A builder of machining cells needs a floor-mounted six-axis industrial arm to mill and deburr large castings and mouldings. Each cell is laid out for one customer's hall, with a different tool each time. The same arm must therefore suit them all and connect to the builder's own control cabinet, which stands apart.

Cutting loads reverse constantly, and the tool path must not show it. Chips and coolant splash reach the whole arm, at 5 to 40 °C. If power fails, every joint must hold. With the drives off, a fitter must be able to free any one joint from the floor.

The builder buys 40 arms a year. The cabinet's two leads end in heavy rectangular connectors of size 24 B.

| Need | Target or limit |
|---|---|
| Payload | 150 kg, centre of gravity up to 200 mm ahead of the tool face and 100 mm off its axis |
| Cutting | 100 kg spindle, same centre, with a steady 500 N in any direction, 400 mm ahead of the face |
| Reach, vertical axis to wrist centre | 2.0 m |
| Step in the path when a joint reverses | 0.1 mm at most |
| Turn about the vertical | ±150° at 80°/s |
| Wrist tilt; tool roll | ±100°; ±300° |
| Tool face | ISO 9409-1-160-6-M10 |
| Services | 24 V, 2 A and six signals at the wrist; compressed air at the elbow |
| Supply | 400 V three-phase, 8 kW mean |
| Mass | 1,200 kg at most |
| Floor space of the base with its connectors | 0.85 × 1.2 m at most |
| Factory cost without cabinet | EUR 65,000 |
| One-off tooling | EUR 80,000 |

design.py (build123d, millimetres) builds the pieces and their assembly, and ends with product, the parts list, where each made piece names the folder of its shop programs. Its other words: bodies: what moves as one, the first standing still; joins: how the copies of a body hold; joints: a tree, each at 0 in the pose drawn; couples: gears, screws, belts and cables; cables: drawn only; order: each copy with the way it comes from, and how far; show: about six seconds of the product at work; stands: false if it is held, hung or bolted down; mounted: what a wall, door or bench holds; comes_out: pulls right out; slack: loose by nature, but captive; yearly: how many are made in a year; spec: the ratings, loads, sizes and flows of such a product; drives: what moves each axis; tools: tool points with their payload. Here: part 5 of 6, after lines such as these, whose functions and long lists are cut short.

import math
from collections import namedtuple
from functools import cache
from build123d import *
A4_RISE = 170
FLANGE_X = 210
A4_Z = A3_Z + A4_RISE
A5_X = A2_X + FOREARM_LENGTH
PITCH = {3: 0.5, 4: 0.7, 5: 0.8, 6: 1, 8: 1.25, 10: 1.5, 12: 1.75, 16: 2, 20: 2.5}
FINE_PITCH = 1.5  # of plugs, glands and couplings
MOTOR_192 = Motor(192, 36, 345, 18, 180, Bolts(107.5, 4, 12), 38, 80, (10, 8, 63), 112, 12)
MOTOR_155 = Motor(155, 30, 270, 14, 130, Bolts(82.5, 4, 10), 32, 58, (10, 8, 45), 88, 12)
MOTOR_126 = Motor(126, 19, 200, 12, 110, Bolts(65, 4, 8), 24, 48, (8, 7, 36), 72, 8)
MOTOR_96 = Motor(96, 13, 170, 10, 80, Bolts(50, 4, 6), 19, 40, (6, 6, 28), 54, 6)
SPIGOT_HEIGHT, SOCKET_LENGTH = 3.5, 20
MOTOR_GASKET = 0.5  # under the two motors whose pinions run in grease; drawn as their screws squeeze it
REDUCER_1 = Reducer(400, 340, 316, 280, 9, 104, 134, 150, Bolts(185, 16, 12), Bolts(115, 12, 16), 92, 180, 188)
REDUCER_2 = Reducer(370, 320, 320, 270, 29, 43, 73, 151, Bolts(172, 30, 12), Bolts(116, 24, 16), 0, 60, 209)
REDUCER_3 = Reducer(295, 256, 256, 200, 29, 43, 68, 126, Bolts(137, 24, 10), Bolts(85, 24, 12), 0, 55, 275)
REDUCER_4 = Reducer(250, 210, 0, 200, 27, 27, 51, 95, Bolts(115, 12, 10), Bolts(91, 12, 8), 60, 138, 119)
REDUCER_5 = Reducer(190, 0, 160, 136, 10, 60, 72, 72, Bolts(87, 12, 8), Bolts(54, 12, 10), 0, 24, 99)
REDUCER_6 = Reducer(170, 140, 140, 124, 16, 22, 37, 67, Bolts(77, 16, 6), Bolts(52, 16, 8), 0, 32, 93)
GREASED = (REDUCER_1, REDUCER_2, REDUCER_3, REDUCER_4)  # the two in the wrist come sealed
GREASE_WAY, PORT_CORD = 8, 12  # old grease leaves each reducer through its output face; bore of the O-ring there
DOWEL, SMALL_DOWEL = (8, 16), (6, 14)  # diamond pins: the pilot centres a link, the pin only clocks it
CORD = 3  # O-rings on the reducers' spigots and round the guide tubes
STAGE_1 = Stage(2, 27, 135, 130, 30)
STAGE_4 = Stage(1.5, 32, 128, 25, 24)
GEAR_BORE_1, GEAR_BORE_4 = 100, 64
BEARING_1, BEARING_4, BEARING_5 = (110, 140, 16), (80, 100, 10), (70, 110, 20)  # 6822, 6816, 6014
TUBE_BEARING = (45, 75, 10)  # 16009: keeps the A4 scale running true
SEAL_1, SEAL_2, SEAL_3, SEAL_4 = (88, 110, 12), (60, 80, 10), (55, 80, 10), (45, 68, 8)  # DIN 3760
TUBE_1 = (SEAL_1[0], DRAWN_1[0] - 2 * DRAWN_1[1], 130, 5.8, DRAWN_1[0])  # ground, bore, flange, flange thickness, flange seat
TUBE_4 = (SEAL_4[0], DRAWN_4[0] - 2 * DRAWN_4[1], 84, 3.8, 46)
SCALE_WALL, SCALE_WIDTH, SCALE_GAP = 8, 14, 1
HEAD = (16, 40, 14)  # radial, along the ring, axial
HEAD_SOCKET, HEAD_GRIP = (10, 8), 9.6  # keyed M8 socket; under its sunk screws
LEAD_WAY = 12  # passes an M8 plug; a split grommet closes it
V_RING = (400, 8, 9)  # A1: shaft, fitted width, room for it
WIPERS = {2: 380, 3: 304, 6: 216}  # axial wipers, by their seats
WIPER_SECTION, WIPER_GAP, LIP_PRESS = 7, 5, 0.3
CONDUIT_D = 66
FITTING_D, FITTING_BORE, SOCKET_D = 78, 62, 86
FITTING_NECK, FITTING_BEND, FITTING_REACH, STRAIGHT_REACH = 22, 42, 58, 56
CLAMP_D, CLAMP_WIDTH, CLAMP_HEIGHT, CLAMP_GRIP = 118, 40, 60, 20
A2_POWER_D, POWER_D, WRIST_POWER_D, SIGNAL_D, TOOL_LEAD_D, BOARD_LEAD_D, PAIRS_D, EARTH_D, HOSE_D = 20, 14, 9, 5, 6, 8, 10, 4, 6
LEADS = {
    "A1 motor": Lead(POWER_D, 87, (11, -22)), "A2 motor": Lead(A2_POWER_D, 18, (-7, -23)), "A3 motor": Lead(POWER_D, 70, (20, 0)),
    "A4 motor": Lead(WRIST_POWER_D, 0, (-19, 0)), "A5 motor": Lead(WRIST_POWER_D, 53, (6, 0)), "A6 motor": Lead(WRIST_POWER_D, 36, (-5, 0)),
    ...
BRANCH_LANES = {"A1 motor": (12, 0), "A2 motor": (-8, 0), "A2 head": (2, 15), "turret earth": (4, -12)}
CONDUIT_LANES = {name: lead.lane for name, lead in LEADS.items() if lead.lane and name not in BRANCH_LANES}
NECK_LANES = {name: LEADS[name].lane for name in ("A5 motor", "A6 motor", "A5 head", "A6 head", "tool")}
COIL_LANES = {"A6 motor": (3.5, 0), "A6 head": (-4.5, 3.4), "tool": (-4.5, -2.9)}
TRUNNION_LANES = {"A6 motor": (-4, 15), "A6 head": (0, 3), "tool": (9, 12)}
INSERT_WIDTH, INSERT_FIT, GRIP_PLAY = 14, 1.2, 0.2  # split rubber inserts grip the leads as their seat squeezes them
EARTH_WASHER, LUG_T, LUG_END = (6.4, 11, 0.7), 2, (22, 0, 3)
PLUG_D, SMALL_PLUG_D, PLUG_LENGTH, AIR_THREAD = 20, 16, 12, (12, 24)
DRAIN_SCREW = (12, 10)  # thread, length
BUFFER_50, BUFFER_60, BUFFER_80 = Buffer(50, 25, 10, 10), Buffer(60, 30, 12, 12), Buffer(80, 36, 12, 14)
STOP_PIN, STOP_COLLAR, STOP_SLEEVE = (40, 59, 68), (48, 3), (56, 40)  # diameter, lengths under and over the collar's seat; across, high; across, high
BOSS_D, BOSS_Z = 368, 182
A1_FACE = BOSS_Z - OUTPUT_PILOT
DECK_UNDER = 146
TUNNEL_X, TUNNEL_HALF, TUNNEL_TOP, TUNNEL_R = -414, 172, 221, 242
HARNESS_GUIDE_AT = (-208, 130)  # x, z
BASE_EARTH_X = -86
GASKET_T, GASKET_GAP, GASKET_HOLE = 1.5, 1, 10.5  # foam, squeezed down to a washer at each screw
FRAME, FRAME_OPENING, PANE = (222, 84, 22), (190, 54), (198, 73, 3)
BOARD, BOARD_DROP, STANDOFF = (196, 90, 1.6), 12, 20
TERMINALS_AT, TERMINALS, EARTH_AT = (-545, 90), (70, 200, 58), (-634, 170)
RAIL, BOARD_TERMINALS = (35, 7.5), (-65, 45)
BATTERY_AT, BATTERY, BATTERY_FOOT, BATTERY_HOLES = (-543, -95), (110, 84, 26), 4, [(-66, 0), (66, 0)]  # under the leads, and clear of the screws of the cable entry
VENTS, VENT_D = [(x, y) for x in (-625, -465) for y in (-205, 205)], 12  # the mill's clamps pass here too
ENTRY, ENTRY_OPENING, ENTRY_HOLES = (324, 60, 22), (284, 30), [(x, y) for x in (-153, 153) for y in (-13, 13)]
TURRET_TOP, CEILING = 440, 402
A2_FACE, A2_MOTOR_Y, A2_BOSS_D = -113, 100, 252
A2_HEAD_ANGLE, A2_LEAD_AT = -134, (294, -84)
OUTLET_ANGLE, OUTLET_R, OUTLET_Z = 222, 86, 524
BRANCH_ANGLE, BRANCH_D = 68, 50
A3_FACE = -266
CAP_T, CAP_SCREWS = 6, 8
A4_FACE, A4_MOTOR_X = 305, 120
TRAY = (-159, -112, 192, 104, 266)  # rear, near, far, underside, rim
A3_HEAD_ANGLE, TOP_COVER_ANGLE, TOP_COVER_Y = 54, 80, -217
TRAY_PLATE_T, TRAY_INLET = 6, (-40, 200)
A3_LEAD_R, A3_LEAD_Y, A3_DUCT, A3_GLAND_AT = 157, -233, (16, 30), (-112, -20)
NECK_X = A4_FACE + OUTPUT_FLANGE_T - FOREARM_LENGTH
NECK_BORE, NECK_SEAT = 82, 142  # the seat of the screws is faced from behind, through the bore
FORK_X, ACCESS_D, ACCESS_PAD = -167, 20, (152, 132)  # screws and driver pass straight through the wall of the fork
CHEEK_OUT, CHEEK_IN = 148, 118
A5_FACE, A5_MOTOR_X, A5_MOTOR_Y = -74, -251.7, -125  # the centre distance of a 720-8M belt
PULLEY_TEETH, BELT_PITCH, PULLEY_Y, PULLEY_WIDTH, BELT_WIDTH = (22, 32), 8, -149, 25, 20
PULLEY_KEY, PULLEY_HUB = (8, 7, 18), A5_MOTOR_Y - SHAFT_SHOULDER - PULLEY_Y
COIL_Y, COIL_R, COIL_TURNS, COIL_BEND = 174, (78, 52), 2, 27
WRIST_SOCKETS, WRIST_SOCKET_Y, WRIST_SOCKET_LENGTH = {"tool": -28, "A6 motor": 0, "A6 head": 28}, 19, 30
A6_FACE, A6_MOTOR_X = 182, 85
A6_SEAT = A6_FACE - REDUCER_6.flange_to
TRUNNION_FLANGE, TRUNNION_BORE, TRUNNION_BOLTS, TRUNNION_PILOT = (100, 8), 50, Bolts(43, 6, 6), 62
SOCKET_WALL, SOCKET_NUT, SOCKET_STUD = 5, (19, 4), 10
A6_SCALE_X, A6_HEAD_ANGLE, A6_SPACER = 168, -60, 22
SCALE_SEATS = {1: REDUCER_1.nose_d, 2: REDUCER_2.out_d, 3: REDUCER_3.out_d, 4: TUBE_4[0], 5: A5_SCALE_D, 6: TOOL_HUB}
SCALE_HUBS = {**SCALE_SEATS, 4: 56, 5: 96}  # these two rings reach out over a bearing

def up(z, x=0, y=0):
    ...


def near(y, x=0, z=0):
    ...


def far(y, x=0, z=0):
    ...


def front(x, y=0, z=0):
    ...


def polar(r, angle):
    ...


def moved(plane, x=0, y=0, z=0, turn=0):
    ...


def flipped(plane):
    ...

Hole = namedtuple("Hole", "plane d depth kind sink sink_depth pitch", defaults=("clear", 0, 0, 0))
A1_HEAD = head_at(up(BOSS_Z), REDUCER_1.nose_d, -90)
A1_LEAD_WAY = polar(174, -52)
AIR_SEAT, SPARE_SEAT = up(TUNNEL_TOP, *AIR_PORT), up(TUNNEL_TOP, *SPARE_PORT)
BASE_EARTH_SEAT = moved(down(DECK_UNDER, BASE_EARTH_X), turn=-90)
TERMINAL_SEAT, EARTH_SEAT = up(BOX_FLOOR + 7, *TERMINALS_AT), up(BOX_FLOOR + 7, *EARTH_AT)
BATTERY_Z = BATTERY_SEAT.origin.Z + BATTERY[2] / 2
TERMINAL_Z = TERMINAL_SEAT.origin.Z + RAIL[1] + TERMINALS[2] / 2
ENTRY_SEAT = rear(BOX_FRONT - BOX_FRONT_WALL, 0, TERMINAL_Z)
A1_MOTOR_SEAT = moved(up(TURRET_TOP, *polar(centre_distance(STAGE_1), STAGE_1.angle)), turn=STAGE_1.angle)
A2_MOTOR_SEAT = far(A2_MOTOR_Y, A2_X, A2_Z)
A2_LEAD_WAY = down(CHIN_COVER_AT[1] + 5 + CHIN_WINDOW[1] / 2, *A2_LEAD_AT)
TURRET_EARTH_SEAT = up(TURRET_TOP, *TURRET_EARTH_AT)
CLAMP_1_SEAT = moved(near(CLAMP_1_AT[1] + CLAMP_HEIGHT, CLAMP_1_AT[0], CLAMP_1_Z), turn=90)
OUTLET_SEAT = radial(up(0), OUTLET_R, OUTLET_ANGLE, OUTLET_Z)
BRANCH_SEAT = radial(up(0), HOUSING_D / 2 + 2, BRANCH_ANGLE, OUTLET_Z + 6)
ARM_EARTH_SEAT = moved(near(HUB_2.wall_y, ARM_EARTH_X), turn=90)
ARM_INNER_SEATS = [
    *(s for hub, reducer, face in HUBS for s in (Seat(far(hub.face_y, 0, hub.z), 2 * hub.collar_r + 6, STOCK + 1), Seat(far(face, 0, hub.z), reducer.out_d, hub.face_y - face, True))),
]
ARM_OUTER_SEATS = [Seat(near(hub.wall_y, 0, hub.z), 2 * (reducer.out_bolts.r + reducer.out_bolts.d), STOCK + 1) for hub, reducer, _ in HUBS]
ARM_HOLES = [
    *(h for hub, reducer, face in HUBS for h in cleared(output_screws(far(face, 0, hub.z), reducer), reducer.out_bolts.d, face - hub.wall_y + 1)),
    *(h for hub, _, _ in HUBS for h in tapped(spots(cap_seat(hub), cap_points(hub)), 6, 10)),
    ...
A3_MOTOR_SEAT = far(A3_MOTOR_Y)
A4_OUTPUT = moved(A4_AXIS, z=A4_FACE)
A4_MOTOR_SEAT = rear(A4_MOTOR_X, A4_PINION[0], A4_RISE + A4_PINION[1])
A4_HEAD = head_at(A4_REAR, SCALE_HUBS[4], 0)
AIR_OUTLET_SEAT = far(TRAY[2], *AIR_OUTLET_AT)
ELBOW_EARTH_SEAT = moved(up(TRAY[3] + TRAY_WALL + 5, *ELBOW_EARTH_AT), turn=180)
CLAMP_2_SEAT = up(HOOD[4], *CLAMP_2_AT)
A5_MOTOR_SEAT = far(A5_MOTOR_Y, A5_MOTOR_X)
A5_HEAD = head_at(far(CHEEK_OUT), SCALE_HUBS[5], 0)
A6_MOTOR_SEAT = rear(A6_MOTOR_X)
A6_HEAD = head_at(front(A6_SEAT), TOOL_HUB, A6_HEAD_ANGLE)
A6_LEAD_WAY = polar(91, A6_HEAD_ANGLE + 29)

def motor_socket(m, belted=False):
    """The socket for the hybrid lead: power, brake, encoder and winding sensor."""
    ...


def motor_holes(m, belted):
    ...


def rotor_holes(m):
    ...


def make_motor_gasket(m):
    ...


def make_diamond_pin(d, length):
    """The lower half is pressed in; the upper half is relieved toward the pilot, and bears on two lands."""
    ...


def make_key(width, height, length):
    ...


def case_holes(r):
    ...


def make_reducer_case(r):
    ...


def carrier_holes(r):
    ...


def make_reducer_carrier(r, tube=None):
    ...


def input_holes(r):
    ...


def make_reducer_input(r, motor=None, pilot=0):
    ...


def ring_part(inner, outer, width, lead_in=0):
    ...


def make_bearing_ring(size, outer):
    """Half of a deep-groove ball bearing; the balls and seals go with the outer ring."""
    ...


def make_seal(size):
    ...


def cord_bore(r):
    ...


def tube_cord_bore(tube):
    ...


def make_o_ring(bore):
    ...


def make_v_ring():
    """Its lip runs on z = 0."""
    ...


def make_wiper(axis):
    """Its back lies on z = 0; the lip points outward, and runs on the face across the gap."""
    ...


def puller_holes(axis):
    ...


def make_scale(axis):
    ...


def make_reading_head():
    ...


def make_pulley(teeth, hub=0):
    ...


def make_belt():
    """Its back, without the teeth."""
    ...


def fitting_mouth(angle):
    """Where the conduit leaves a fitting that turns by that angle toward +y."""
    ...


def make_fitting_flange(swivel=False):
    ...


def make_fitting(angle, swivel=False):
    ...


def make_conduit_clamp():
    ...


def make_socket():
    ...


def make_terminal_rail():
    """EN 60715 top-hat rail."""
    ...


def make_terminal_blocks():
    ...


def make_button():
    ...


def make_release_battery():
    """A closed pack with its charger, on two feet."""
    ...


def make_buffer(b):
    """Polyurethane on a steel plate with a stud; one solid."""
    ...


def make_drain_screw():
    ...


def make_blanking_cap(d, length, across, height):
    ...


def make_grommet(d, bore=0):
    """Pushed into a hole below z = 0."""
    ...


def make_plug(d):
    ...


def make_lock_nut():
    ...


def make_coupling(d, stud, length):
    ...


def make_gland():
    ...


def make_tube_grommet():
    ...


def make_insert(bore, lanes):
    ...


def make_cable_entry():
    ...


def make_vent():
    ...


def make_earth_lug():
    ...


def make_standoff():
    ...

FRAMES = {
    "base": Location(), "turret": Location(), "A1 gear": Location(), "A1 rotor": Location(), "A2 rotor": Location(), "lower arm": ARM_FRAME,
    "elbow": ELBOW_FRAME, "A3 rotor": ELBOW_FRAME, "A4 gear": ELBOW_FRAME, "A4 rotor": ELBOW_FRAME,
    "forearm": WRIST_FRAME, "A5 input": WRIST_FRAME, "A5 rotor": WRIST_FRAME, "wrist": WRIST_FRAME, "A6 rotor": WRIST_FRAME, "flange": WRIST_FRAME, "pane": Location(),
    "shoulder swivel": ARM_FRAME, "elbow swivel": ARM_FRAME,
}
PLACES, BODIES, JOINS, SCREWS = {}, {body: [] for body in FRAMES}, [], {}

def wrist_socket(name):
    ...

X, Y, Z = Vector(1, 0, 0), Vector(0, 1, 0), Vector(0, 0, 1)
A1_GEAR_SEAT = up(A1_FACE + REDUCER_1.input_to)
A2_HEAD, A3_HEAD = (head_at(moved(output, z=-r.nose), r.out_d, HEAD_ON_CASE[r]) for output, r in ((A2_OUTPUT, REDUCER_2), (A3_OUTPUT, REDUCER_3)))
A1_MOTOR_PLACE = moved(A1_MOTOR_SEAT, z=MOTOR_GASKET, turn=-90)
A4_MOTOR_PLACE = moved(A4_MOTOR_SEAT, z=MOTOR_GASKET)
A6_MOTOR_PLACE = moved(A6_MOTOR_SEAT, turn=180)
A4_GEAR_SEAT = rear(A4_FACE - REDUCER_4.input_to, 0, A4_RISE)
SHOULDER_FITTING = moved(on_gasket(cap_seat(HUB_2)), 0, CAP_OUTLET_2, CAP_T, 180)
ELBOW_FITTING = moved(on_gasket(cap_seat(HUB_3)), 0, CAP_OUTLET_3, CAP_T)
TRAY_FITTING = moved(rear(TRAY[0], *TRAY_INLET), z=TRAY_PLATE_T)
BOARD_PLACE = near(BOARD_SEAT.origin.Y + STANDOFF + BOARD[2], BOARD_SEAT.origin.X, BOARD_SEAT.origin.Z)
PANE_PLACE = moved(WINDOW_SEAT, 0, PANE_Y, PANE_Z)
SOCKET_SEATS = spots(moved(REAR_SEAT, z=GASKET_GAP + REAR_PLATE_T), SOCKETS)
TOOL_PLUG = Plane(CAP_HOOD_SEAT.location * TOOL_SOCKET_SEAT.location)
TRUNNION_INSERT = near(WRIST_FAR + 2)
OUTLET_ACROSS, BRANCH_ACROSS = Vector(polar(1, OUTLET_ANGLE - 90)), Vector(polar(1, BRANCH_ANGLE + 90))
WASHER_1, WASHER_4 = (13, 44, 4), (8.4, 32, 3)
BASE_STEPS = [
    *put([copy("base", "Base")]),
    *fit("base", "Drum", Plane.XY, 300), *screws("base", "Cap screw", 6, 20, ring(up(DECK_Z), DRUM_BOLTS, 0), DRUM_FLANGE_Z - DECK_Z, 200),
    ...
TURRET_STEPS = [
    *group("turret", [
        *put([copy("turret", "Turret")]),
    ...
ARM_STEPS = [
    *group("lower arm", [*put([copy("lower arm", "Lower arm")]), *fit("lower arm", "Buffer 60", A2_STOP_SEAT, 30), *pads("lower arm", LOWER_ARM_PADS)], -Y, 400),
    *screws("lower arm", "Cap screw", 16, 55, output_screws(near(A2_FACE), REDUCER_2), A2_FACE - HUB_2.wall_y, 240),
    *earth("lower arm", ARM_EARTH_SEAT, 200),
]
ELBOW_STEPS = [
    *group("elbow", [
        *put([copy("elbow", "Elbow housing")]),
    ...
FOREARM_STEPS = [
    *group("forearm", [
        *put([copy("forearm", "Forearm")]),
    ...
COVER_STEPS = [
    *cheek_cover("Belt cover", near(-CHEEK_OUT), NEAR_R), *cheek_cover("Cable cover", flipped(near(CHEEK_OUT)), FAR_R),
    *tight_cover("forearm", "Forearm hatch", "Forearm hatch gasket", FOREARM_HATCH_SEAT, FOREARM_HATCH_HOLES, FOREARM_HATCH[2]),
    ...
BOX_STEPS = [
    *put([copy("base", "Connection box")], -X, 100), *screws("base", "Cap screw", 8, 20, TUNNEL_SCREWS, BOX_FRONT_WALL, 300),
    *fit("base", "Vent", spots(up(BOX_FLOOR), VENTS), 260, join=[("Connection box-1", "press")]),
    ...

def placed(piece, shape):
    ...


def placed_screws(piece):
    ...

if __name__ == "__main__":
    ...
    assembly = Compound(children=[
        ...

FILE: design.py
        *placed("A4 reducer input", make_reducer_input(REDUCER_4, pilot=GEAR_BORE_4)),  # A4 reducer input
        *placed("A4 scale", make_scale(4)),  # A4 scale
        *placed("A4 O-ring", make_o_ring(cord_bore(REDUCER_4))),  # A4 O-ring
        *placed("A4 tube O-ring", make_o_ring(tube_cord_bore(TUBE_4))),  # A4 tube O-ring
        *placed("A5 reducer case", make_reducer_case(REDUCER_5)),  # A5 reducer case
        *placed("A5 reducer carrier", make_reducer_carrier(REDUCER_5)),  # A5 reducer carrier
        *placed("A5 reducer input", make_reducer_input(REDUCER_5)),  # A5 reducer input
        *placed("A5 scale", make_scale(5)),  # A5 scale
        *placed("A6 reducer case", make_reducer_case(REDUCER_6)),  # A6 reducer case
        *placed("A6 reducer carrier", make_reducer_carrier(REDUCER_6)),  # A6 reducer carrier
        *placed("A6 reducer input", make_reducer_input(REDUCER_6, MOTOR_96)),  # A6 reducer input
        *placed("A6 scale", make_scale(6)),  # A6 scale
        *placed("Bearing 6822 outer ring", make_bearing_ring(BEARING_1, True)),  # Bearing 6822 outer ring
        *placed("Bearing 6822 inner ring", make_bearing_ring(BEARING_1, False)),  # Bearing 6822 inner ring
        *placed("Bearing 6816 outer ring", make_bearing_ring(BEARING_4, True)),  # Bearing 6816 outer ring
        *placed("Bearing 6816 inner ring", make_bearing_ring(BEARING_4, False)),  # Bearing 6816 inner ring
        *placed("Bearing 6014 outer ring", make_bearing_ring(BEARING_5, True)),  # Bearing 6014 outer ring
        *placed("Bearing 6014 inner ring", make_bearing_ring(BEARING_5, False)),  # Bearing 6014 inner ring
        *placed("Bearing 16009 outer ring", make_bearing_ring(TUBE_BEARING, True)),  # Bearing 16009 outer ring
        *placed("Bearing 16009 inner ring", make_bearing_ring(TUBE_BEARING, False)),  # Bearing 16009 inner ring
        *placed("Seal 88x110", make_seal(SEAL_1)),  # Seal 88x110
        *placed("Seal 60x80", make_seal(SEAL_2)),  # Seal 60x80
        *placed("Seal 55x80", make_seal(SEAL_3)),  # Seal 55x80
        *placed("Seal 45x68", make_seal(SEAL_4)),  # Seal 45x68
        *placed("Port O-ring", make_o_ring(PORT_CORD)),  # Port O-ring
        *placed("V-ring", make_v_ring()),  # V-ring
        *placed("A2 wiper", make_wiper(2)),  # A2 wiper
        *placed("A3 wiper", make_wiper(3)),  # A3 wiper
        *placed("A6 wiper", make_wiper(6)),  # A6 wiper
        *placed("Reading head", make_reading_head()),  # Reading head
        *placed("Spacer", ring_part(4.3, 8, A6_SPACER)),  # Spacer
        *placed("Motor pulley", make_pulley(PULLEY_TEETH[0], PULLEY_HUB)),  # Motor pulley
        *placed("Reducer pulley", make_pulley(PULLEY_TEETH[1])),  # Reducer pulley
        *placed("Pulley key", make_key(*PULLEY_KEY)),  # Pulley key
        *placed("Belt", make_belt()),  # Belt
        *placed("End washer 12", ring_part(*WASHER_1)),  # End washer 12
        *placed("End washer 8", ring_part(*WASHER_4)),  # End washer 8
        *placed("Washer M8", ring_part(8.4, 16, 1.6)),  # Washer M8
        *placed("Conduit fitting", make_fitting(0)),  # Conduit fitting
        *placed("Conduit elbow 72", make_fitting(72, True)),  # Conduit elbow 72
        *placed("Swivel flange", make_fitting_flange(True)),  # Swivel flange
        *placed("Conduit elbow 90", make_fitting(90)),  # Conduit elbow 90
        *placed("Conduit clamp", make_conduit_clamp()),  # Conduit clamp
        *placed("Power inlet", make_socket()),  # Power inlet
        *placed("Signal socket", make_socket()),  # Signal socket
        *placed("Terminal blocks", make_terminal_blocks()),  # Terminal blocks
        *placed("Socket nut", make_lock_nut()),  # Socket nut
        *placed("Diamond pin 8x16", make_diamond_pin(*DOWEL)),  # Diamond pin 8x16
        *placed("Diamond pin 6x14", make_diamond_pin(*SMALL_DOWEL)),  # Diamond pin 6x14
        *placed("Terminal rail", make_terminal_rail()),  # Terminal rail
        *placed("Release button", make_button()),  # Release button
        *placed("Release battery", make_release_battery()),  # Release battery
        *placed("Earth lug", make_earth_lug()),  # Earth lug
        *placed("Cable gland", make_gland()),  # Cable gland
        *placed("Branch insert", make_insert(BRANCH_D, BRANCH_LANES)),  # Branch insert
        *placed("Conduit insert", make_insert(FITTING_BORE, CONDUIT_LANES)),  # Conduit insert
        *placed("Neck insert", make_insert(NECK_BORE, NECK_LANES)),  # Neck insert

        *placed("Trunnion insert", make_insert(TRUNNION_BORE, TRUNNION_LANES)),  # Trunnion insert
        *placed("Lead grommet", make_grommet(LEAD_WAY, SIGNAL_D + GRIP_PLAY)),  # Lead grommet
        *placed("Blind grommet", make_grommet(ACCESS_D)),  # Blind grommet
        *placed("Tube grommet", make_tube_grommet()),  # Tube grommet
        *placed("Cable entry", make_cable_entry()),  # Cable entry
        *placed("Vent", make_vent()),  # Vent
        *placed("Gasket 155", make_motor_gasket(MOTOR_155)),  # Gasket 155
        *placed("Gasket 126", make_motor_gasket(MOTOR_126)),  # Gasket 126
        *placed("Washer M5", ring_part(5.3, 10, GASKET_GAP)),  # Washer M5
        *placed("Serrated washer", ring_part(*EARTH_WASHER)),  # Serrated washer
        *placed("Standoff", make_standoff()),  # Standoff
        *placed("Buffer 50", make_buffer(BUFFER_50)),  # Buffer 50
        *placed("Buffer 60", make_buffer(BUFFER_60)),  # Buffer 60
        *placed("Buffer 80", make_buffer(BUFFER_80)),  # Buffer 80
        *placed("Stop sleeve", ring_part(STOP_PIN[0] - INSERT_FIT / 2, *STOP_SLEEVE)),  # Stop sleeve
        *placed("Grease plug", make_plug(PLUG_D)),  # Grease plug
        *placed("Bright plug", make_plug(SMALL_PLUG_D)),  # Bright plug
        *placed("Black plug", make_plug(SMALL_PLUG_D)),  # Black plug
        *placed("Drain screw", make_drain_screw()),  # Drain screw
        *placed("Port cap", make_plug(PLUG_D)),  # Port cap
        *placed("Black cap", make_blanking_cap(PLUG_D, PLUG_LENGTH, 30, 22)),  # Black cap
        *placed("Bright cap", make_blanking_cap(*DRAIN_SCREW, 15, 16)),  # Bright cap
        *placed("Air coupling", make_coupling(*AIR_THREAD, 60)),  # Air coupling
        *placed("Tool socket", make_coupling(16, SOCKET_STUD, 56)),  # Tool socket
        *placed("Wrist motor socket", make_coupling(16, SOCKET_STUD, WRIST_SOCKET_LENGTH)),  # Wrist motor socket
        *placed("Wrist signal socket", make_coupling(16, SOCKET_STUD, WRIST_SOCKET_LENGTH)),  # Wrist signal socket
        *placed_screws("Black screw M4x16 with thread lock"),  # Black screw M4x16 with thread lock
        *placed_screws("Black screw M4x25 with thread lock"),  # Black screw M4x25 with thread lock
        *placed_screws("Black screw M5x16 with thread lock"),  # Black screw M5x16 with thread lock
        *placed_screws("Black screw M6x30 with thread lock"),  # Black screw M6x30 with thread lock
        *placed_screws("Black screw M8x25 with thread lock"),  # Black screw M8x25 with thread lock
        *placed_screws("Button screw M4x8 with thread lock"),  # Button screw M4x8 with thread lock
        *placed_screws("Button screw M5x8 with thread lock"),  # Button screw M5x8 with thread lock
        *placed_screws("Button screw M5x12 with thread lock"),  # Button screw M5x12 with thread lock
        *placed_screws("Button screw M5x20 with thread lock"),  # Button screw M5x20 with thread lock
        *placed_screws("Button screw M6x12 with thread lock"),  # Button screw M6x12 with thread lock
        *placed_screws("Button screw M6x16 with thread lock"),  # Button screw M6x16 with thread lock
        *placed_screws("Button screw M8x16 with thread lock"),  # Button screw M8x16 with thread lock
        *placed_screws("Cap screw M3x8 with thread lock"),  # Cap screw M3x8 with thread lock
        *placed_screws("Cap screw M4x10 with thread lock"),  # Cap screw M4x10 with thread lock
        *placed_screws("Cap screw M4x12 with thread lock"),  # Cap screw M4x12 with thread lock
        *placed_screws("Cap screw M4x16 with thread lock"),  # Cap screw M4x16 with thread lock
        *placed_screws("Cap screw M4x40 with thread lock"),  # Cap screw M4x40 with thread lock
        *placed_screws("Cap screw M5x30 with thread lock"),  # Cap screw M5x30 with thread lock
        *placed_screws("Cap screw M6x20 with thread lock"),  # Cap screw M6x20 with thread lock
        *placed_screws("Cap screw M6x25 with thread lock"),  # Cap screw M6x25 with thread lock
        *placed_screws("Cap screw M6x35 with thread lock"),  # Cap screw M6x35 with thread lock
        *placed_screws("Cap screw M8x12 with thread lock"),  # Cap screw M8x12 with thread lock
        *placed_screws("Cap screw M8x20 with thread lock"),  # Cap screw M8x20 with thread lock
        *placed_screws("Cap screw M8x25 with thread lock"),  # Cap screw M8x25 with thread lock
        *placed_screws("Cap screw M8x35 with thread lock"),  # Cap screw M8x35 with thread lock
        *placed_screws("Cap screw M8x65 with thread lock"),  # Cap screw M8x65 with thread lock
        *placed_screws("Cap screw M10x30 with thread lock"),  # Cap screw M10x30 with thread lock
        *placed_screws("Cap screw M10x45 with thread lock"),  # Cap screw M10x45 with thread lock
        *placed_screws("Cap screw M10x60 with thread lock"),  # Cap screw M10x60 with thread lock
        *placed_screws("Cap screw M10x75 with thread lock"),  # Cap screw M10x75 with thread lock
        *placed_screws("Cap screw M12x35 with thread lock"),  # Cap screw M12x35 with thread lock
        *placed_screws("Cap screw M12x40 with thread lock"),  # Cap screw M12x40 with thread lock
        *placed_screws("Cap screw M12x45 with thread lock"),  # Cap screw M12x45 with thread lock
        *placed_screws("Cap screw M12x50 with thread lock"),  # Cap screw M12x50 with thread lock
        *placed_screws("Cap screw M16x55 with thread lock"),  # Cap screw M16x55 with thread lock
        *placed_screws("Earth screw M6x10"),  # Earth screw M6x10
        *placed_screws("Ring screw M4x20 with thread lock"),  # Ring screw M4x20 with thread lock
        *placed_screws("Sunk screw M3x20 with thread lock"),  # Sunk screw M3x20 with thread lock
        *placed_screws("Sunk screw M4x10 with thread lock"),  # Sunk screw M4x10 with thread lock
    ])

RED, BLACK, BRIGHT, BLACK_PLASTIC = "#b01c24 paint", "#2a2a2c paint", "stainless steel", "black plastic"
IRON, CAST_ALLOY, TEMPERED_STEEL = "ductile iron", "aluminium A356", "alloy steel 42CrMo4"
SHEET, STAINLESS = "mild steel S235", "stainless steel 304"
MADE = {
    "Base": (IRON, RED),
    "Drum": (CAST_ALLOY, RED),
    "Connection box": (CAST_ALLOY, RED),
    "Turret": (IRON, RED),
    "Cable housing": (CAST_ALLOY, RED),
    "Lower arm": (IRON, RED),
    "Elbow housing": (IRON, RED),
    "Motor hood": (CAST_ALLOY, RED),
    "Forearm": (IRON, RED),
    "Belt cover": (CAST_ALLOY, BLACK),
    "Cable cover": (CAST_ALLOY, BLACK),
    "Wrist body": (IRON, RED),
    "A1 pinion": (TEMPERED_STEEL, "steel"),
    "A1 centre gear": (TEMPERED_STEEL, "steel"),
    "A4 pinion": (TEMPERED_STEEL, "steel"),
    "A4 centre gear": (TEMPERED_STEEL, "steel"),
    "A4 collar": ("steel C45", RED),
    "A4 output flange": ("steel C45", RED),
    "Trunnion": (TEMPERED_STEEL, "steel"),
    "Tool flange": (TEMPERED_STEEL, "zinc steel"),
    "Wrist ring": ("aluminium 6061-T6", BLACK),
    "A1 guide tube": (STAINLESS, BRIGHT),
    "A1 tube flange": (STAINLESS, BRIGHT),
    "A4 guide tube": (STAINLESS, BRIGHT),
    "A4 tube flange": (STAINLESS, BRIGHT),
    "Pad": (STAINLESS, BRIGHT),
    "Mark plate": (STAINLESS, BRIGHT),
    "Small pad": (STAINLESS, BRIGHT),
    "Long pad": (STAINLESS, BRIGHT),
    "Port plate": (STAINLESS, BRIGHT),
    "Shoulder cap": (SHEET, RED),
    "Elbow cap": (SHEET, RED),
    "Elbow plate": (SHEET, RED),
    "Box lid": (SHEET, RED),
    "Drum cover": (SHEET, RED),
    "Shoulder cover": (SHEET, RED),
    "Housing lid": (SHEET, RED),
    "Arm hatch": (SHEET, RED),
    "Side cover": (SHEET, RED),
    "Top cover": (SHEET, RED),
    "Forearm hatch": (SHEET, RED),
    "Connector plate": (SHEET, "dark grey paint"),
    "Rating plate": ("aluminium 5052-H32", "aluminium"),
    "Lid gasket": ("foam", "black rubber"),
    "Plate gasket": ("foam", "black rubber"),
    "Button gasket": ("foam", "black rubber"),
    "Pane": ("acrylic", "clear"),
    "Window frame": ("PA12", BLACK_PLASTIC),
    "Connector hood": ("PA12", BLACK_PLASTIC),
    "Brake board": ("FR4", "green"),
    "Stop pin": (SHEET, "zinc steel"),
    "Fin plate": (SHEET, BLACK),
    "Lid strip": (SHEET, RED),
    "Socket bracket": ("PA12", BLACK_PLASTIC),
    "Drum gasket": ("rubber NBR", "black rubber"),
    "Housing gasket": ("rubber NBR", "black rubber"),
    "Shoulder gasket": ("rubber NBR", "black rubber"),
    "Elbow gasket": ("rubber NBR", "black rubber"),
    "Arm hatch gasket": ("rubber NBR", "black rubber"),
    "Top gasket": ("rubber NBR", "black rubber"),
    "Forearm hatch gasket": ("rubber NBR", "black rubber"),
    "Belt cover gasket": ("rubber NBR", "black rubber"),
    "Cable cover gasket": ("rubber NBR", "black rubber"),
}

# ================================================================ harness
Way = namedtuple("Way", "body point heading")


def way(body, point, heading):
    return Way(body, (FRAMES[body] * Pos(*point)).position, Vector(heading).normalized())


def run(body, radius, *corners):
    """Straights through these corners, joined by arcs."""
    corners = [Vector(c) for c in corners]
    ways = [way(body, corners[0], corners[1] - corners[0])]
    for before, corner, after in zip(corners, corners[1:], corners[2:]):
        a, b = (corner - before).normalized(), (after - corner).normalized()
        half = math.radians(a.get_angle(b)) / 2
        middle = [way(body, corner + (b - a).normalized() * radius * (1 / math.cos(half) - 1), a + b)] if half > 0.5 else []
        ways += [way(body, corner - a * radius * math.tan(half), a), *middle, way(body, corner + b * radius * math.tan(half), b)]
    return ways + [way(body, corners[-1], corners[-1] - corners[-2])]


def lane(ways, across, u, v):
    """The same way, u across and v square to that; the bundle does not twist."""
    across, heading, shifted = Vector(across), ways[0].heading, []
    for w in ways:
        across, heading = across - (heading + w.heading) * across.dot(w.heading) / (1 + heading.dot(w.heading)), w.heading
        shifted.append(w._replace(point=w.point + across * u + heading.cross(across) * v))
    return shifted


def point_on(plane, x=0, y=0, z=0):
    return plane.from_local_coords((x, y, z))


def mouth_of(seat, angle):
    return Plane(seat.location * fitting_mouth(angle).location)


def conduit_end(seat, angle):
    return point_on(mouth_of(seat, angle), z=-28)


def at_mouth(body, seat, angle, side):
    return way(body, mouth_of(seat, angle).origin, mouth_of(seat, angle).z_dir * side)


def through_clamp(body, seat, side):
    return [way(body, point_on(seat, 0, side * along, CLAMP_HEIGHT), seat.y_dir * side) for along in (-CLAMP_WIDTH / 4, CLAMP_WIDTH / 4)]


def fitting_corner(seat, angle):
    return point_on(seat, z=FITTING_NECK + FITTING_BEND * math.tan(math.radians(angle / 2)))


def plug(m, seat, belted=False, ahead=60):
    """A point ahead of a motor's socket, and the socket's face."""
    socket = Plane(flipped(seat).location * motor_socket(m, belted).location)
    return point_on(socket, z=SOCKET_LENGTH + ahead), point_on(socket, z=SOCKET_LENGTH)


def head_end(seat, ahead):
    """A point ahead of a reading head's socket, and the socket's face."""
    return [point_on(seat, 0, HEAD[1] / 2 + HEAD_SOCKET[1] + more, HEAD[2] / 2) for more in (ahead, 0)]


def on_a3(r, y):
    return point_on(near(y), *polar(r, TOP_COVER_ANGLE))


def coil():
    """Inward round A5, and across into the trunnion."""
    (outer, inner), count = COIL_R, 8 * COIL_TURNS
    turns = [(polar(outer + (inner - outer) * k / count, 45 * k - 90), polar(1, 45 * k + 2)) for k in range(count)]
    hook = [(0, -inner), (COIL_BEND + 1, -inner), (COIL_BEND + 1, -13), (0, 15)]
    return [way("forearm", (x, COIL_Y, z), (dx, 0, dz)) for (x, z), (dx, dz) in turns] + run("forearm", COIL_BEND, *((x, COIL_Y, z) for x, z in hook), (0, CHEEK_OUT - 8, hook[-1][1]))


def lug_end(seat, ahead):
    x, y, z = LUG_END
    return point_on(seat, x + ahead, y, z + EARTH_WASHER[2]), point_on(seat, x, y, z + EARTH_WASHER[2])


TRUNK_Z = HARNESS_GUIDE_AT[1] - CLAMP_HEIGHT
POWER_SOCKET, SIGNAL_SOCKET = (moved(seat, z=-18) for seat in SOCKET_SEATS)
UNDER_DECK = run("base", 56, (HARNESS_GUIDE_AT[0] - CLAMP_WIDTH, 0, TRUNK_Z), (0, 0, TRUNK_Z), (0, 0, DECK_UNDER + 4))
TO_OUTLET = run("turret", 62, (0, 0, TURRET_TOP), (0, 0, OUTLET_Z), conduit_end(OUTLET_SEAT, 0))
TO_BRANCH = run("turret", 61, (*polar(12, BRANCH_ANGLE), TURRET_TOP), (*polar(12, BRANCH_ANGLE), BRANCH_SEAT.origin.Z), point_on(BRANCH_SEAT, z=8))
INTO_ARM = run("shoulder swivel", FITTING_BEND, conduit_end(SHOULDER_FITTING, 72), fitting_corner(SHOULDER_FITTING, 72), point_on(SHOULDER_FITTING, z=-CAP_T))
UP_THE_ARM = run("lower arm", FITTING_BEND, point_on(SHOULDER_FITTING, z=-CAP_T), point_on(SHOULDER_FITTING, z=-84), (0, -322, 590),
                 point_on(ELBOW_FITTING, z=-44), point_on(ELBOW_FITTING, z=10))[1:-1]
OUT_OF_ARM = run("elbow swivel", FITTING_BEND, point_on(ELBOW_FITTING, z=10), fitting_corner(ELBOW_FITTING, 72), conduit_end(ELBOW_FITTING, 72))[1:]
INTO_TRAY = run("elbow", FITTING_BEND, conduit_end(TRAY_FITTING, 90), fitting_corner(TRAY_FITTING, 90), point_on(TRAY_FITTING, z=-TRAY_PLATE_T))
INTO_A4 = [way("elbow", (A4_MOTOR_X - 40, 0, A4_RISE), X)]
BEHIND_A5_MOTOR = run("forearm", 40, (NECK_X, 0, 0), (A5_MOTOR_X - 79, 0, 0), (A5_MOTOR_X - 79, 62, 0))
LOOP_1 = [at_mouth("turret", OUTLET_SEAT, 0, 1), way("turret", (-170, -205, 484), (-0.1, -0.62, -0.8)), *through_clamp("turret", CLAMP_1_SEAT, -1),
          way("turret", (190, -330, 426), (1, -0.12, 0.42)), at_mouth("shoulder swivel", SHOULDER_FITTING, 72, -1)]
LOOP_2 = [at_mouth("elbow swivel", ELBOW_FITTING, 72, 1), way("elbow", (18, -378, 168), (0.1, 0.5, 0.86)), way("elbow", (22, -190, 340), (0.1, 0.9, 0.42)), *through_clamp("elbow", CLAMP_2_SEAT, 1),
          way("elbow", (-70, 132, 390), (-1, 0, -0.02)), at_mouth("elbow", TRAY_FITTING, 90, -1)]
SIGNAL_LEADS = sorted((name for name in LEADS if name == "tool" or name.endswith("head")), key=lambda name: LEADS[name].entry)


def into_base(name):
    """From the air inlet; or from the signal socket or the terminals, through the cable entry."""
    y = LEADS[name].entry
    if name == "air":
        inlet = point_on(AIR_SEAT, z=-AIR_THREAD[1])
        return run("base", 40, inlet, (inlet.X, inlet.Y, TRUNK_Z + 30), (inlet.X + 50, inlet.Y, TRUNK_Z + 30))
    start = point_on(SIGNAL_SOCKET, 0, 13 * SIGNAL_LEADS.index(name) - 48) if name in SIGNAL_LEADS else (TERMINALS_AT[0] + TERMINALS[0] / 2, y, TERMINAL_Z)
    return [way("base", point, X) for point in (start, (ENTRY_SEAT.origin.X - ENTRY[2] - 2, y, TERMINAL_Z), (TUNNEL_X, y, TERMINAL_Z))]


def to_turret(name):
    return into_base(name) + lane(UNDER_DECK, Y, *LEADS[name].lane) + lane(TO_BRANCH, BRANCH_ACROSS, *BRANCH_LANES[name])


def to_arm(name, further=()):
    place = LEADS[name].lane
    return into_base(name) + lane(UNDER_DECK, Y, *place) + lane(TO_OUTLET + LOOP_1, OUTLET_ACROSS, *place) + lane([*INTO_ARM, *further], X, *place)


def to_elbow(name):
    return to_arm(name, UP_THE_ARM + OUT_OF_ARM + LOOP_2) + lane(INTO_TRAY, Y, *LEADS[name].lane)


def to_forearm(name):
    return to_elbow(name) + lane(INTO_A4, Y, *LEADS[name].lane) + lane(BEHIND_A5_MOTOR, Z, *LEADS[name].lane)


def to_wrist_socket(name):
    end = point_on(wrist_socket(name), z=-SOCKET_STUD)
    return to_forearm(name) + run("forearm", 32, (A5_MOTOR_X - 58, CHEEK_IN, LEADS[name].lane[0] + end.Z / 5), (A5_MOTOR_X + 8, end.Y, end.Z), end)


def into_wrist(name, radius, turn_y, *corners):
    """From its socket through the coil and the insert in the trunnion, then through the corners."""
    x, z = TRUNNION_LANES[name]
    start = way("forearm", point_on(wrist_socket(name), z=WRIST_SOCKET_LENGTH), X)
    return [start, *lane(coil(), Y, *COIL_LANES[name]), *run("wrist", radius, (x, TRUNNION_INSERT.origin.Y + INSERT_WIDTH / 2, z), (x, turn_y, z), *corners)]


def onward(ways, radius, ahead, *corners):
    """Goes on straight for so far, then through the corners, which are given in the frame of the same body."""
    body, point, heading = ways[-1]
    start = point - FRAMES[body].position
    return ways + run(body, radius, start, start + heading * ahead, *corners)[1:]


def cable(d, finish, ways):
    return {"d": d, "finish": finish, "through": [[w.body, [round(c, 2) for c in w.point], [round(c, 3) for c in w.heading]] for w in ways]}


def motor_lead(d, ways):
    return cable(d, "black rubber", ways)


def scale_lead(ways):
    return cable(SIGNAL_D, "grey rubber", ways)


def earth_lead(ways):
    return cable(EARTH_D, "green rubber", ways)


def to_terminals(column, rise):
    """From the power socket down onto the terminal blocks."""
    start = point_on(POWER_SOCKET, 8 * column, rise)
    corner = start + X * (96 + rise)
    return run("base", start.Z - TERMINAL_TOP - 2, start, corner, (corner.X, corner.Y, TERMINAL_TOP))


TERMINAL_TOP = TERMINAL_Z + TERMINALS[2] / 2
PAIRS_START = point_on(SIGNAL_SOCKET, 0, 48)
BOARD_EDGE_Y, BOARD_EDGE_Z = BOARD_PLACE.origin.Y - BOARD[2] - 3, BOARD_PLACE.origin.Z - BOARD[1] / 2
AIR_OUTLET = point_on(AIR_OUTLET_SEAT, z=-AIR_THREAD[1])
CABLES = [
    # The two conduits are corrugated tubes with the harness inside; drawn smooth
    *(cable(CONDUIT_D, "black plastic", ways) for ways in (TO_OUTLET[-1:] + LOOP_1 + INTO_ARM[:1], OUT_OF_ARM[-1:] + LOOP_2 + INTO_TRAY[:1])),
    *(motor_lead(d, to_terminals(column, rise)) for column, sizes in ((-1, (POWER_D, POWER_D, A2_POWER_D)), (1, [WRIST_POWER_D] * 3)) for d, rise in zip(sizes, (8, 23, 41))),
    cable(BOARD_LEAD_D, "grey rubber", to_terminals(1, -8)), earth_lead(to_terminals(-1, -8)),
    cable(PAIRS_D, "grey rubber", run("base", 32, PAIRS_START, PAIRS_START + X * 70, (TERMINALS_AT[0], 10, PAIRS_START.Z), (TERMINALS_AT[0], 10, TERMINAL_TOP))),
    *(cable(BOARD_LEAD_D, "grey rubber", run("base", 30, (x, TERMINALS_AT[1] - TERMINALS[1] / 2, TERMINAL_Z), (x, -70, TERMINAL_Z), (end, BOARD_EDGE_Y, TERMINAL_Z), (end, BOARD_EDGE_Y, BOARD_EDGE_Z)))
      for x, end in zip((-560, -530), (BOARD_PLACE.origin.X + x for x in BOARD_TERMINALS))),
    cable(BOARD_LEAD_D, "grey rubber", run("base", 30, (BATTERY_AT[0], BATTERY_AT[1] - BATTERY[1] / 2, BATTERY_Z), (BATTERY_AT[0], BOARD_EDGE_Y, BATTERY_Z), (BATTERY_AT[0], BOARD_EDGE_Y, BOARD_EDGE_Z))),
    motor_lead(POWER_D, onward(to_turret("A1 motor"), 46, 150, *plug(MOTOR_155, A1_MOTOR_PLACE))),
    motor_lead(A2_POWER_D, onward(to_turret("A2 motor"), 60, 200, *plug(MOTOR_192, A2_MOTOR_SEAT, ahead=90))),
    motor_lead(POWER_D, onward(to_elbow("A3 motor"), 44, A3_GLAND_AT[0] - TRAY[0], (*A3_GLAND_AT, 50), *plug(MOTOR_155, A3_MOTOR_SEAT))),
    motor_lead(WRIST_POWER_D, onward(to_elbow("A4 motor"), 34, 20, *plug(MOTOR_126, A4_MOTOR_PLACE, ahead=80))),
    motor_lead(WRIST_POWER_D, onward(to_forearm("A5 motor"), 34, 70, *plug(MOTOR_126, A5_MOTOR_SEAT, True, 37))),
    motor_lead(WRIST_POWER_D, to_wrist_socket("A6 motor")), motor_lead(WRIST_POWER_D, into_wrist("A6 motor", 28, 62, *plug(MOTOR_96, A6_MOTOR_PLACE, ahead=42))),
    scale_lead(onward(into_base("A1 head"), 16, 60, (-200, -120, 110), (*A1_LEAD_WAY, 110), (*A1_LEAD_WAY, BOSS_Z + 42), head_end(A1_HEAD, 36)[0] + Z * 35, *head_end(A1_HEAD, 36))),
    scale_lead(onward(to_turret("A2 head"), 16, 60, (270, 130, 450), (A2_LEAD_AT[0], 40, 412), *(A2_LEAD_WAY.offset(z).origin for z in (25, -42)), *head_end(A2_HEAD, 34))),
    scale_lead(onward(to_elbow("A3 head"), 15, 30, on_a3(A3_LEAD_R, -60), on_a3(A3_LEAD_R, A3_LEAD_Y), *head_end(A3_HEAD, 14))),
    scale_lead(onward(to_elbow("A4 head"), 30, 80, *head_end(A4_HEAD, 34))),
    scale_lead(onward(to_forearm("A5 head"), 20, 30, (A5_MOTOR_X - 10, CHEEK_OUT + 13, 30), *head_end(A5_HEAD, 26))),
    scale_lead(to_wrist_socket("A6 head")),
    scale_lead(into_wrist("A6 head", 15, 74, (44, *A6_LEAD_WAY), (A6_SEAT + 10, *A6_LEAD_WAY), *head_end(moved(A6_HEAD, z=A6_SPACER), 16))),
    *(cable(TOOL_LEAD_D, "grey rubber", ways) for ways in (to_wrist_socket("tool"), into_wrist("tool", 22, 66, point_on(TOOL_PLUG, z=-38), point_on(TOOL_PLUG, z=-SOCKET_STUD)))),
    earth_lead(run("base", 13, (TERMINALS_AT[0] - TERMINALS[0] / 2, EARTH_AT[1], TERMINAL_Z), (TERMINALS_AT[0] - TERMINALS[0] / 2 - 14, EARTH_AT[1], TERMINAL_Z), *lug_end(EARTH_SEAT, 14))),
    earth_lead(onward(into_base("base earth"), 16, 60, (BASE_EARTH_X, 60, 100), *lug_end(BASE_EARTH_SEAT, 26))),
    earth_lead(onward(to_turret("turret earth"), 16, 40, *lug_end(TURRET_EARTH_SEAT, 24))),
    earth_lead(onward(to_arm("arm earth"), 16, 50, *lug_end(ARM_EARTH_SEAT, 36))),
    earth_lead(onward(to_elbow("elbow earth"), 16, 18, (-125, -76, 215), *lug_end(ELBOW_EARTH_SEAT, 34))),
    cable(HOSE_D, "blue plastic", onward(to_elbow("air"), 24, AIR_OUTLET.X - TRAY[0], AIR_OUTLET)),
]


def female(holes):
    return [{"male": False, "d": h.d, "pitch": h.pitch, "from": list(h.plane.origin), "to": list(h.plane.origin - h.plane.z_dir * h.depth)} for h in holes if h.kind == "tap"]


def male(d, length, fine=False):
    return [{"male": True, "d": d, "pitch": FINE_PITCH if fine else PITCH[d], "from": [0, 0, 0], "to": [0, 0, -length]}]


def bought(name, finish, material, grams, threads=None):
    return {"bought": name, "finish": finish, "material": material, "grams": round(grams, 1 if grams < 1 else None), **({"threads": threads} if threads else {})}


def key_piece(size):
    return bought("parallel key DIN 6885 A {}x{}x{}".format(*size), "steel", "steel", math.prod(size) * 0.0075)


def motor_pieces(m, kw, torque, brake, kg):
    name, piece = f"servomotor {kw} kW, {torque} N m, 600 V link, with {brake} N m 24 V spring brake, multiturn encoder and thermal protector", f"Motor {m.side}"
    return {
        f"{piece} stator": bought(name, BLACK, "steel", 640 * kg), f"{piece} rotor": bought(name, "steel", "steel", 250 * kg, female(rotor_holes(m))),
        f"{piece} brake": bought(name, "blackened steel", "steel", 100 * kg), f"{piece} encoder": bought(name, "aluminium", "aluminium", 10 * kg),
        f"Key {m.shaft}": key_piece(m.key),
        **({f"Gasket {m.side}": bought(f"flange gasket {m.side}x{MOTOR_GASKET}, aramid fibre", "dark grey plastic", "aramid fibre", m.side / 20)} if m in (MOTOR_155, MOTOR_126) else {}),
    }


def reducer_pieces(axis, r, torque, tilting, case_kg, carrier_kg, input_kg):
    name = f"{'hollow ' if r.hollow else ''}cycloidal reducer {r.flange_d} mm, {torque} N m, ratio {RATIO[axis]}, with main bearings for a tilting moment of {tilting} N m"
    return {
        f"A{axis} reducer case": bought(name, "blackened steel", "steel", 1000 * case_kg, female(case_holes(r))),
        f"A{axis} reducer carrier": bought(name, "steel", "steel", 1000 * carrier_kg, female(carrier_holes(r))),
        f"A{axis} reducer input": bought(name, "steel", "steel", 1000 * input_kg, female(input_holes(r))),
        f"A{axis} scale": bought(f"inductive encoder scale ring, bore {SCALE_SEATS[axis]}", BRIGHT, "stainless steel", 0.087 * ((SCALE_HUBS[axis] + 2 * SCALE_WALL) ** 2 - SCALE_SEATS[axis] ** 2), female(puller_holes(axis))),
        **({f"A{axis} O-ring": bought(f"O-ring {cord_bore(r):.0f}x{CORD} FKM", "black rubber", "rubber FKM", r.body_d / 25)} if r in GREASED else {}),
    }


RATIO = {1: 36, 2: 220, 3: 180, 4: 37.5, 5: 100, 6: 120}  # of the reducers alone
BOUGHT = {
    **motor_pieces(MOTOR_192, 8.2, 48, 60, 41), **motor_pieces(MOTOR_155, 5.5, 28, 45, 21), **motor_pieces(MOTOR_126, 2, 8, 13, 10), **motor_pieces(MOTOR_96, 1.2, 4.5, 8, 5.5),
    **reducer_pieces(1, REDUCER_1, 4400, 20000, 26, 50, 5.5), **reducer_pieces(2, REDUCER_2, 8000, 15000, 26, 56, 3.5), **reducer_pieces(3, REDUCER_3, 3700, 7000, 15, 25, 4),
    **reducer_pieces(4, REDUCER_4, 1176, 3920, 4.5, 15, 2.7), **reducer_pieces(5, REDUCER_5, 800, 2100, 3.1, 6.3, 0.8), **reducer_pieces(6, REDUCER_6, 450, 1600, 2, 5, 0.6),
    **{f"Bearing {number.removesuffix('-2RS')} {half} ring": bought("ball bearing {} {}x{}x{}".format(number, *size), "steel", "steel", grams * share)
       for number, size, grams in (("6822", BEARING_1, 500), ("6816", BEARING_4, 150), ("6014-2RS", BEARING_5, 600), ("16009-2RS", TUBE_BEARING, 170)) for half, share in (("outer", 0.65), ("inner", 0.35))},
    **{f"A{axis} tube O-ring": bought(f"O-ring {tube_cord_bore(tube):.0f}x{CORD} FKM", "black rubber", "rubber FKM", tube[0] / 25) for axis, tube in ((1, TUBE_1), (4, TUBE_4))},
    **{"Seal {}x{}".format(*size): bought("radial shaft seal DIN 3760 {}x{}x{} FKM".format(*size), "black rubber", "rubber FKM", size[1] / 2) for size in (SEAL_1, SEAL_2, SEAL_3, SEAL_4)},
    **{"Diamond pin {}x{}".format(*size): bought("diamond locating pin {}x{}, hardened and ground".format(*size), "steel", "steel", math.prod(size) / 25) for size in (DOWEL, SMALL_DOWEL)},
    "Port O-ring": bought(f"O-ring {PORT_CORD}x{CORD} FKM", "black rubber", "rubber FKM", 0.6),
    "V-ring": bought(f"V-ring VL {V_RING[0]} NBR", "black rubber", "rubber NBR", 45),
    **{f"A{axis} wiper": bought(f"axial wiper seal {d - 2 * WIPER_SECTION}x{d}x{WIPER_SECTION + WIPER_GAP} NBR", "black rubber", "rubber NBR", d / 4) for axis, d in WIPERS.items()},
    "Reading head": bought("inductive encoder reading head, 5 V, with keyed M8 socket", "aluminium", "aluminium", 40),
    "Spacer": bought(f"spacer sleeve 4.3x8x{A6_SPACER}", "steel", "steel", 6),
    "Motor pulley": bought(f"timing pulley HTD {PULLEY_TEETH[0]}-8M-20, flanged", "blackened steel", "steel", 350),
    "Reducer pulley": bought(f"timing pulley HTD {PULLEY_TEETH[1]}-8M-20", "blackened steel", "steel", 820),
    "Pulley key": key_piece(PULLEY_KEY),
    "Belt": bought("toothed belt HTD 720-8M-20", "black rubber", "rubber", 85),
    "End washer 12": bought("washer DIN 440 M12", "steel", "steel", 44), "End washer 8": bought("washer 8.4x32x3", "steel", "steel", 18), "Washer M8": {"bought": "ISO7089 M8"}, "Washer M5": {"bought": "ISO7089 M5"},
    "Conduit fitting": bought("conduit flange connector, straight, NW 56", BLACK_PLASTIC, "PA6", 160),
    **{piece: bought("conduit swivel flange elbow 72 degrees, NW 56", BLACK_PLASTIC, "PA6", grams) for piece, grams in (("Conduit elbow 72", 290), ("Swivel flange", 50))},
    "Conduit elbow 90": bought("conduit flange elbow 90 degrees, NW 56", BLACK_PLASTIC, "PA6", 350),
    "Conduit clamp": bought("conduit holder with sliding sleeve, NW 56", BLACK_PLASTIC, "PA6", 380),
    "Power inlet": bought("supply inlet 400 V 70 A for the six motors, modular bulkhead connector Han 24 B, keyed", "grey paint", "aluminium", 420),
    "Signal socket": bought("bulkhead connector Han 24 B, keyed, 108 poles", "grey paint", "aluminium", 300),
    "Terminal rail": bought("DIN rail 35x7.5", "zinc steel", "steel", 85),
    "Terminal blocks": bought("row of terminal blocks: three 16 mm2 76 A, six 6 mm2 41 A, twelve double-level 2.5 mm2 24 A, with earth and screen terminals", "grey plastic", "PA6", 760),
    "Earth lug": bought("ring terminal M6, 4 mm2, for the earth wire", "tin", "copper", 5),
    "Serrated washer": bought("serrated lock washer DIN 6798 A 6.4", "zinc steel", "steel", 0.35),
    "Cable gland": bought("cable gland M20x1.5", "nickel", "brass", 45, male(PLUG_D, PLUG_LENGTH, True)),
    **{piece: bought(f"split multi-hole grommet {d}, strain relief", "black rubber", "rubber EPDM", d * d / 80) for piece, d in (("Branch insert", BRANCH_D), ("Conduit insert", FITTING_BORE), ("Neck insert", NECK_BORE), ("Trunnion insert", TRUNNION_BORE))},
    "Lead grommet": bought(f"split grommet {LEAD_WAY}", "black rubber", "rubber EPDM", 1), "Blind grommet": bought(f"blind grommet {ACCESS_D}", "black rubber", "rubber EPDM", 3),
    "Cable entry": bought("split cable entry frame with gasket and strain-relief grommets", BLACK_PLASTIC, "PA6", 420),
    "Vent": bought(f"push-in membrane vent {VENT_D}", "black rubber", "rubber EPDM", 3),
    "Tube grommet": bought(f"edge grommet {TUBE_1[1]:.0f}", "black rubber", "rubber EPDM", 20),
    "Release button": bought("push button 16 mm, 24 V 5 A, board mounting", "light grey plastic", "PC", 9),
    "Release battery": bought("back-up battery module 24 V 3 A, 19 Wh, lithium iron phosphate, with charger", "grey plastic", "PC", 350),
    "Standoff": bought(f"hexagon spacer M3x{STANDOFF}, tapped through", "steel", "steel", 3, female([Hole(up(STANDOFF), 3, STANDOFF, "tap", pitch=PITCH[3])])),
    **{f"Buffer {b.d}": bought(f"stop buffer {b.d}x{b.height} M{b.thread}, polyurethane 95 Shore A on steel", finish, "polyurethane", b.d ** 2 * b.height / 600, male(b.thread, b.length))
       for b, finish in ((BUFFER_50, "black rubber"), (BUFFER_60, "black rubber"), (BUFFER_80, "#b01c24 plastic"))},
    "Stop sleeve": bought("polyurethane sleeve {}x{}x{}, 95 Shore A".format(STOP_PIN[0], *STOP_SLEEVE), "black rubber", "rubber, polyurethane", 60),
    "Grease plug": bought("screw plug M20x1.5 with seal", "blackened steel", "steel", 50, male(PLUG_D, PLUG_LENGTH, True)),
    "Bright plug": bought("screw plug M16x1.5 with seal, zinc", "zinc steel", "steel", 35, male(SMALL_PLUG_D, PLUG_LENGTH, True)),
    "Black plug": bought("screw plug M16x1.5 with seal", "blackened steel", "steel", 35, male(SMALL_PLUG_D, PLUG_LENGTH, True)),
    "Drain screw": bought("taper screw DIN 906 M12x1.5", "blackened steel", "steel", 7, male(*DRAIN_SCREW, True)),
    "Port cap": bought("blanking cap M20x1.5, flat", BLACK_PLASTIC, "PA6", 8, male(PLUG_D, PLUG_LENGTH, True)),
    "Black cap": bought("blanking cap M20x1.5, tall", BLACK_PLASTIC, "PA6", 18, male(PLUG_D, PLUG_LENGTH, True)),
    "Bright cap": bought("blanking cap M12x1.5, tall", "nickel", "brass", 28, male(*DRAIN_SCREW, True)),
    "Air coupling": bought("self-closing bulkhead air coupling M12x1.5, 10 bar, push-in end for 6 mm hose", "nickel", "brass", 90, male(*AIR_THREAD, True)),
    "Tool socket": bought("circular connector M16x1.5, 8 poles, keyed", "nickel", "brass", 70, male(16, SOCKET_STUD, True)),
    "Wrist motor socket": bought("hybrid circular connector M16x1.5, 630 V 14 A with earth and screen, keyed", "nickel", "brass", 50, male(16, SOCKET_STUD, True)),
    "Wrist signal socket": bought("circular connector M16x1.5, 8 poles, keyed, short", "nickel", "brass", 45, male(16, SOCKET_STUD, True)),
    "Socket nut": bought("lock nut M16x1.5, thin", "nickel", "brass", 4, female([Hole(up(SOCKET_NUT[1]), 16, SOCKET_NUT[1], "tap", pitch=FINE_PITCH)])),

    # Cap screws are of class 12.9 with a zinc-flake coat, button and sunk screws of class 10.9
    **{piece: {"bought": "{} M{}x{}".format(*size), "finish": "blackened steel" if piece.startswith(("Black", "Sunk")) else "zinc steel"} for piece, size in SCREWS.items()},
}
# The A5 motor is ordered with a tapped flange and its socket at the rear; it is listed under the name of the A4 motor, whose inside it shares
BOUGHT["Motor 126 belt stator"] = {**BOUGHT["Motor 126 stator"], "threads": female(motor_holes(MOTOR_126, True))}


def hinge(name, on, moves, plane, frame, limits=None):
    place = Plane(FRAMES[frame] * plane.location)
    return {"name": name, "type": "hinge", "on": on, "moves": moves, "at": list(place.origin), "axis": list(place.z_dir), **({"range": limits} if limits else {})}


def through_reducer(follower, axis, link):
    return {"follows": follower, "drive": f"A{axis}", "ratio": -RATIO[axis], "between": [f"A{axis} reducer input-1", f"A{axis} reducer {link}-1"], "unit": True}


def drive(axis, stator, rotor, rated, speed):
    return {"joint": f"A{axis}", "by": [stator, rotor], "rated": rated, "peak": 2.5 * rated, "speed": speed, "brake": True}


product = {
    "name": "Six-axis industrial robot arm, 150 kg payload, 2.0 m reach",
    "yearly": 40,
    "pieces": {**{piece: {"folder": piece.lower().replace(" ", "_"), "material": material, "finish": finish} for piece, (material, finish) in MADE.items()}, **BOUGHT},
    "bodies": BODIES,
    "joins": JOINS,
    # The stop pin of A1 and the buffers are crash parts, renewed after a hit at speed; the loaded arm may rest on any buffer, at 10 MPa or less.
    "joints": [
        hinge("A1", "base", "turret", up(A1_FACE + 60), "base", [-170, 170]),
        hinge("A2", "turret", "lower arm", far(A2_FACE + 60), "lower arm", [-60, 90]),
        hinge("A3", "lower arm", "elbow", far(A3_FACE + 60), "elbow", [-90, 65]),
        hinge("A4", "elbow", "forearm", moved(A4_OUTPUT, z=-50), "elbow", [-180, 180]),
        hinge("A5", "forearm", "wrist", far(A5_FACE - 35), "wrist", [-120, 120]),
        hinge("A6", "wrist", "flange", front(A6_FACE - 35), "wrist", [-360, 360]),
        hinge("A1 gear", "turret", "A1 gear", A1_GEAR_SEAT, "turret"),
        hinge("A1 rotor", "turret", "A1 rotor", A1_MOTOR_SEAT, "turret"),
        hinge("A2 rotor", "turret", "A2 rotor", A2_MOTOR_SEAT, "turret"),
        hinge("A3 rotor", "elbow", "A3 rotor", A3_MOTOR_SEAT, "elbow"),
        hinge("A4 gear", "elbow", "A4 gear", flipped(A4_GEAR_SEAT), "elbow"),
        hinge("A4 rotor", "elbow", "A4 rotor", flipped(A4_MOTOR_SEAT), "elbow"),
        hinge("A5 input", "forearm", "A5 input", far(A5_FACE - 50), "forearm"),
        hinge("A5 rotor", "forearm", "A5 rotor", A5_MOTOR_SEAT, "forearm"),
        hinge("A6 rotor", "wrist", "A6 rotor", flipped(A6_MOTOR_SEAT), "wrist"),
        {**hinge("shoulder swivel", "lower arm", "shoulder swivel", moved(SHOULDER_FITTING, z=4), "lower arm"), "slack": True},
        {**hinge("elbow swivel", "lower arm", "elbow swivel", moved(ELBOW_FITTING, z=4), "lower arm"), "slack": True},
        {"name": "pane", "type": "slide", "on": "base", "moves": "pane", "at": list(PANE_PLACE.origin), "axis": [0, 0, 1], "range": [0, PANE[1] + 5], "comes_out": True},
    ],
    "couples": [
        through_reducer("A1 gear", 1, "carrier"),
        {"follows": "A1 rotor", "drive": "A1 gear", "ratio": -STAGE_1.wheel / STAGE_1.pinion, "between": ["A1 pinion-1", "A1 centre gear-1"]},
        through_reducer("A2 rotor", 2, "carrier"),
        through_reducer("A3 rotor", 3, "carrier"),
        through_reducer("A4 gear", 4, "carrier"),
        {"follows": "A4 rotor", "drive": "A4 gear", "ratio": -STAGE_4.wheel / STAGE_4.pinion, "between": ["A4 pinion-1", "A4 centre gear-1"]},
        through_reducer("A5 input", 5, "carrier"),
        {"follows": "A5 rotor", "drive": "A5 input", "between": ["Motor pulley-1", "Reducer pulley-1"], "belt": "Belt-1"},
        through_reducer("A6 rotor", 6, "carrier"),
    ],
    # rated: the lasting torque at low speed, by the motor at standstill or by the reducer, whichever gives less; peak: what the reducer bears while it speeds up
    "drives": [
        drive(1, "Motor 155 stator-1", "Motor 155 rotor-1", 4200, 100),
        drive(2, "Motor 192 stator-1", "Motor 192 rotor-1", 8000, 80),
        drive(3, "Motor 155 stator-2", "Motor 155 rotor-2", 3600, 100),
        drive(4, "Motor 126 stator-1", "Motor 126 rotor-1", 980, 140),
        drive(5, "Motor 126 belt stator-1", "Motor 126 rotor-2", 800, 140),
        drive(6, "Motor 96 stator-1", "Motor 96 rotor-1", 450, 200),
    ],
    "tools": [{"on": "Tool flange-1", "at": [A5_X + FLANGE_X, 0, A4_Z], "payload_kg": 150}],
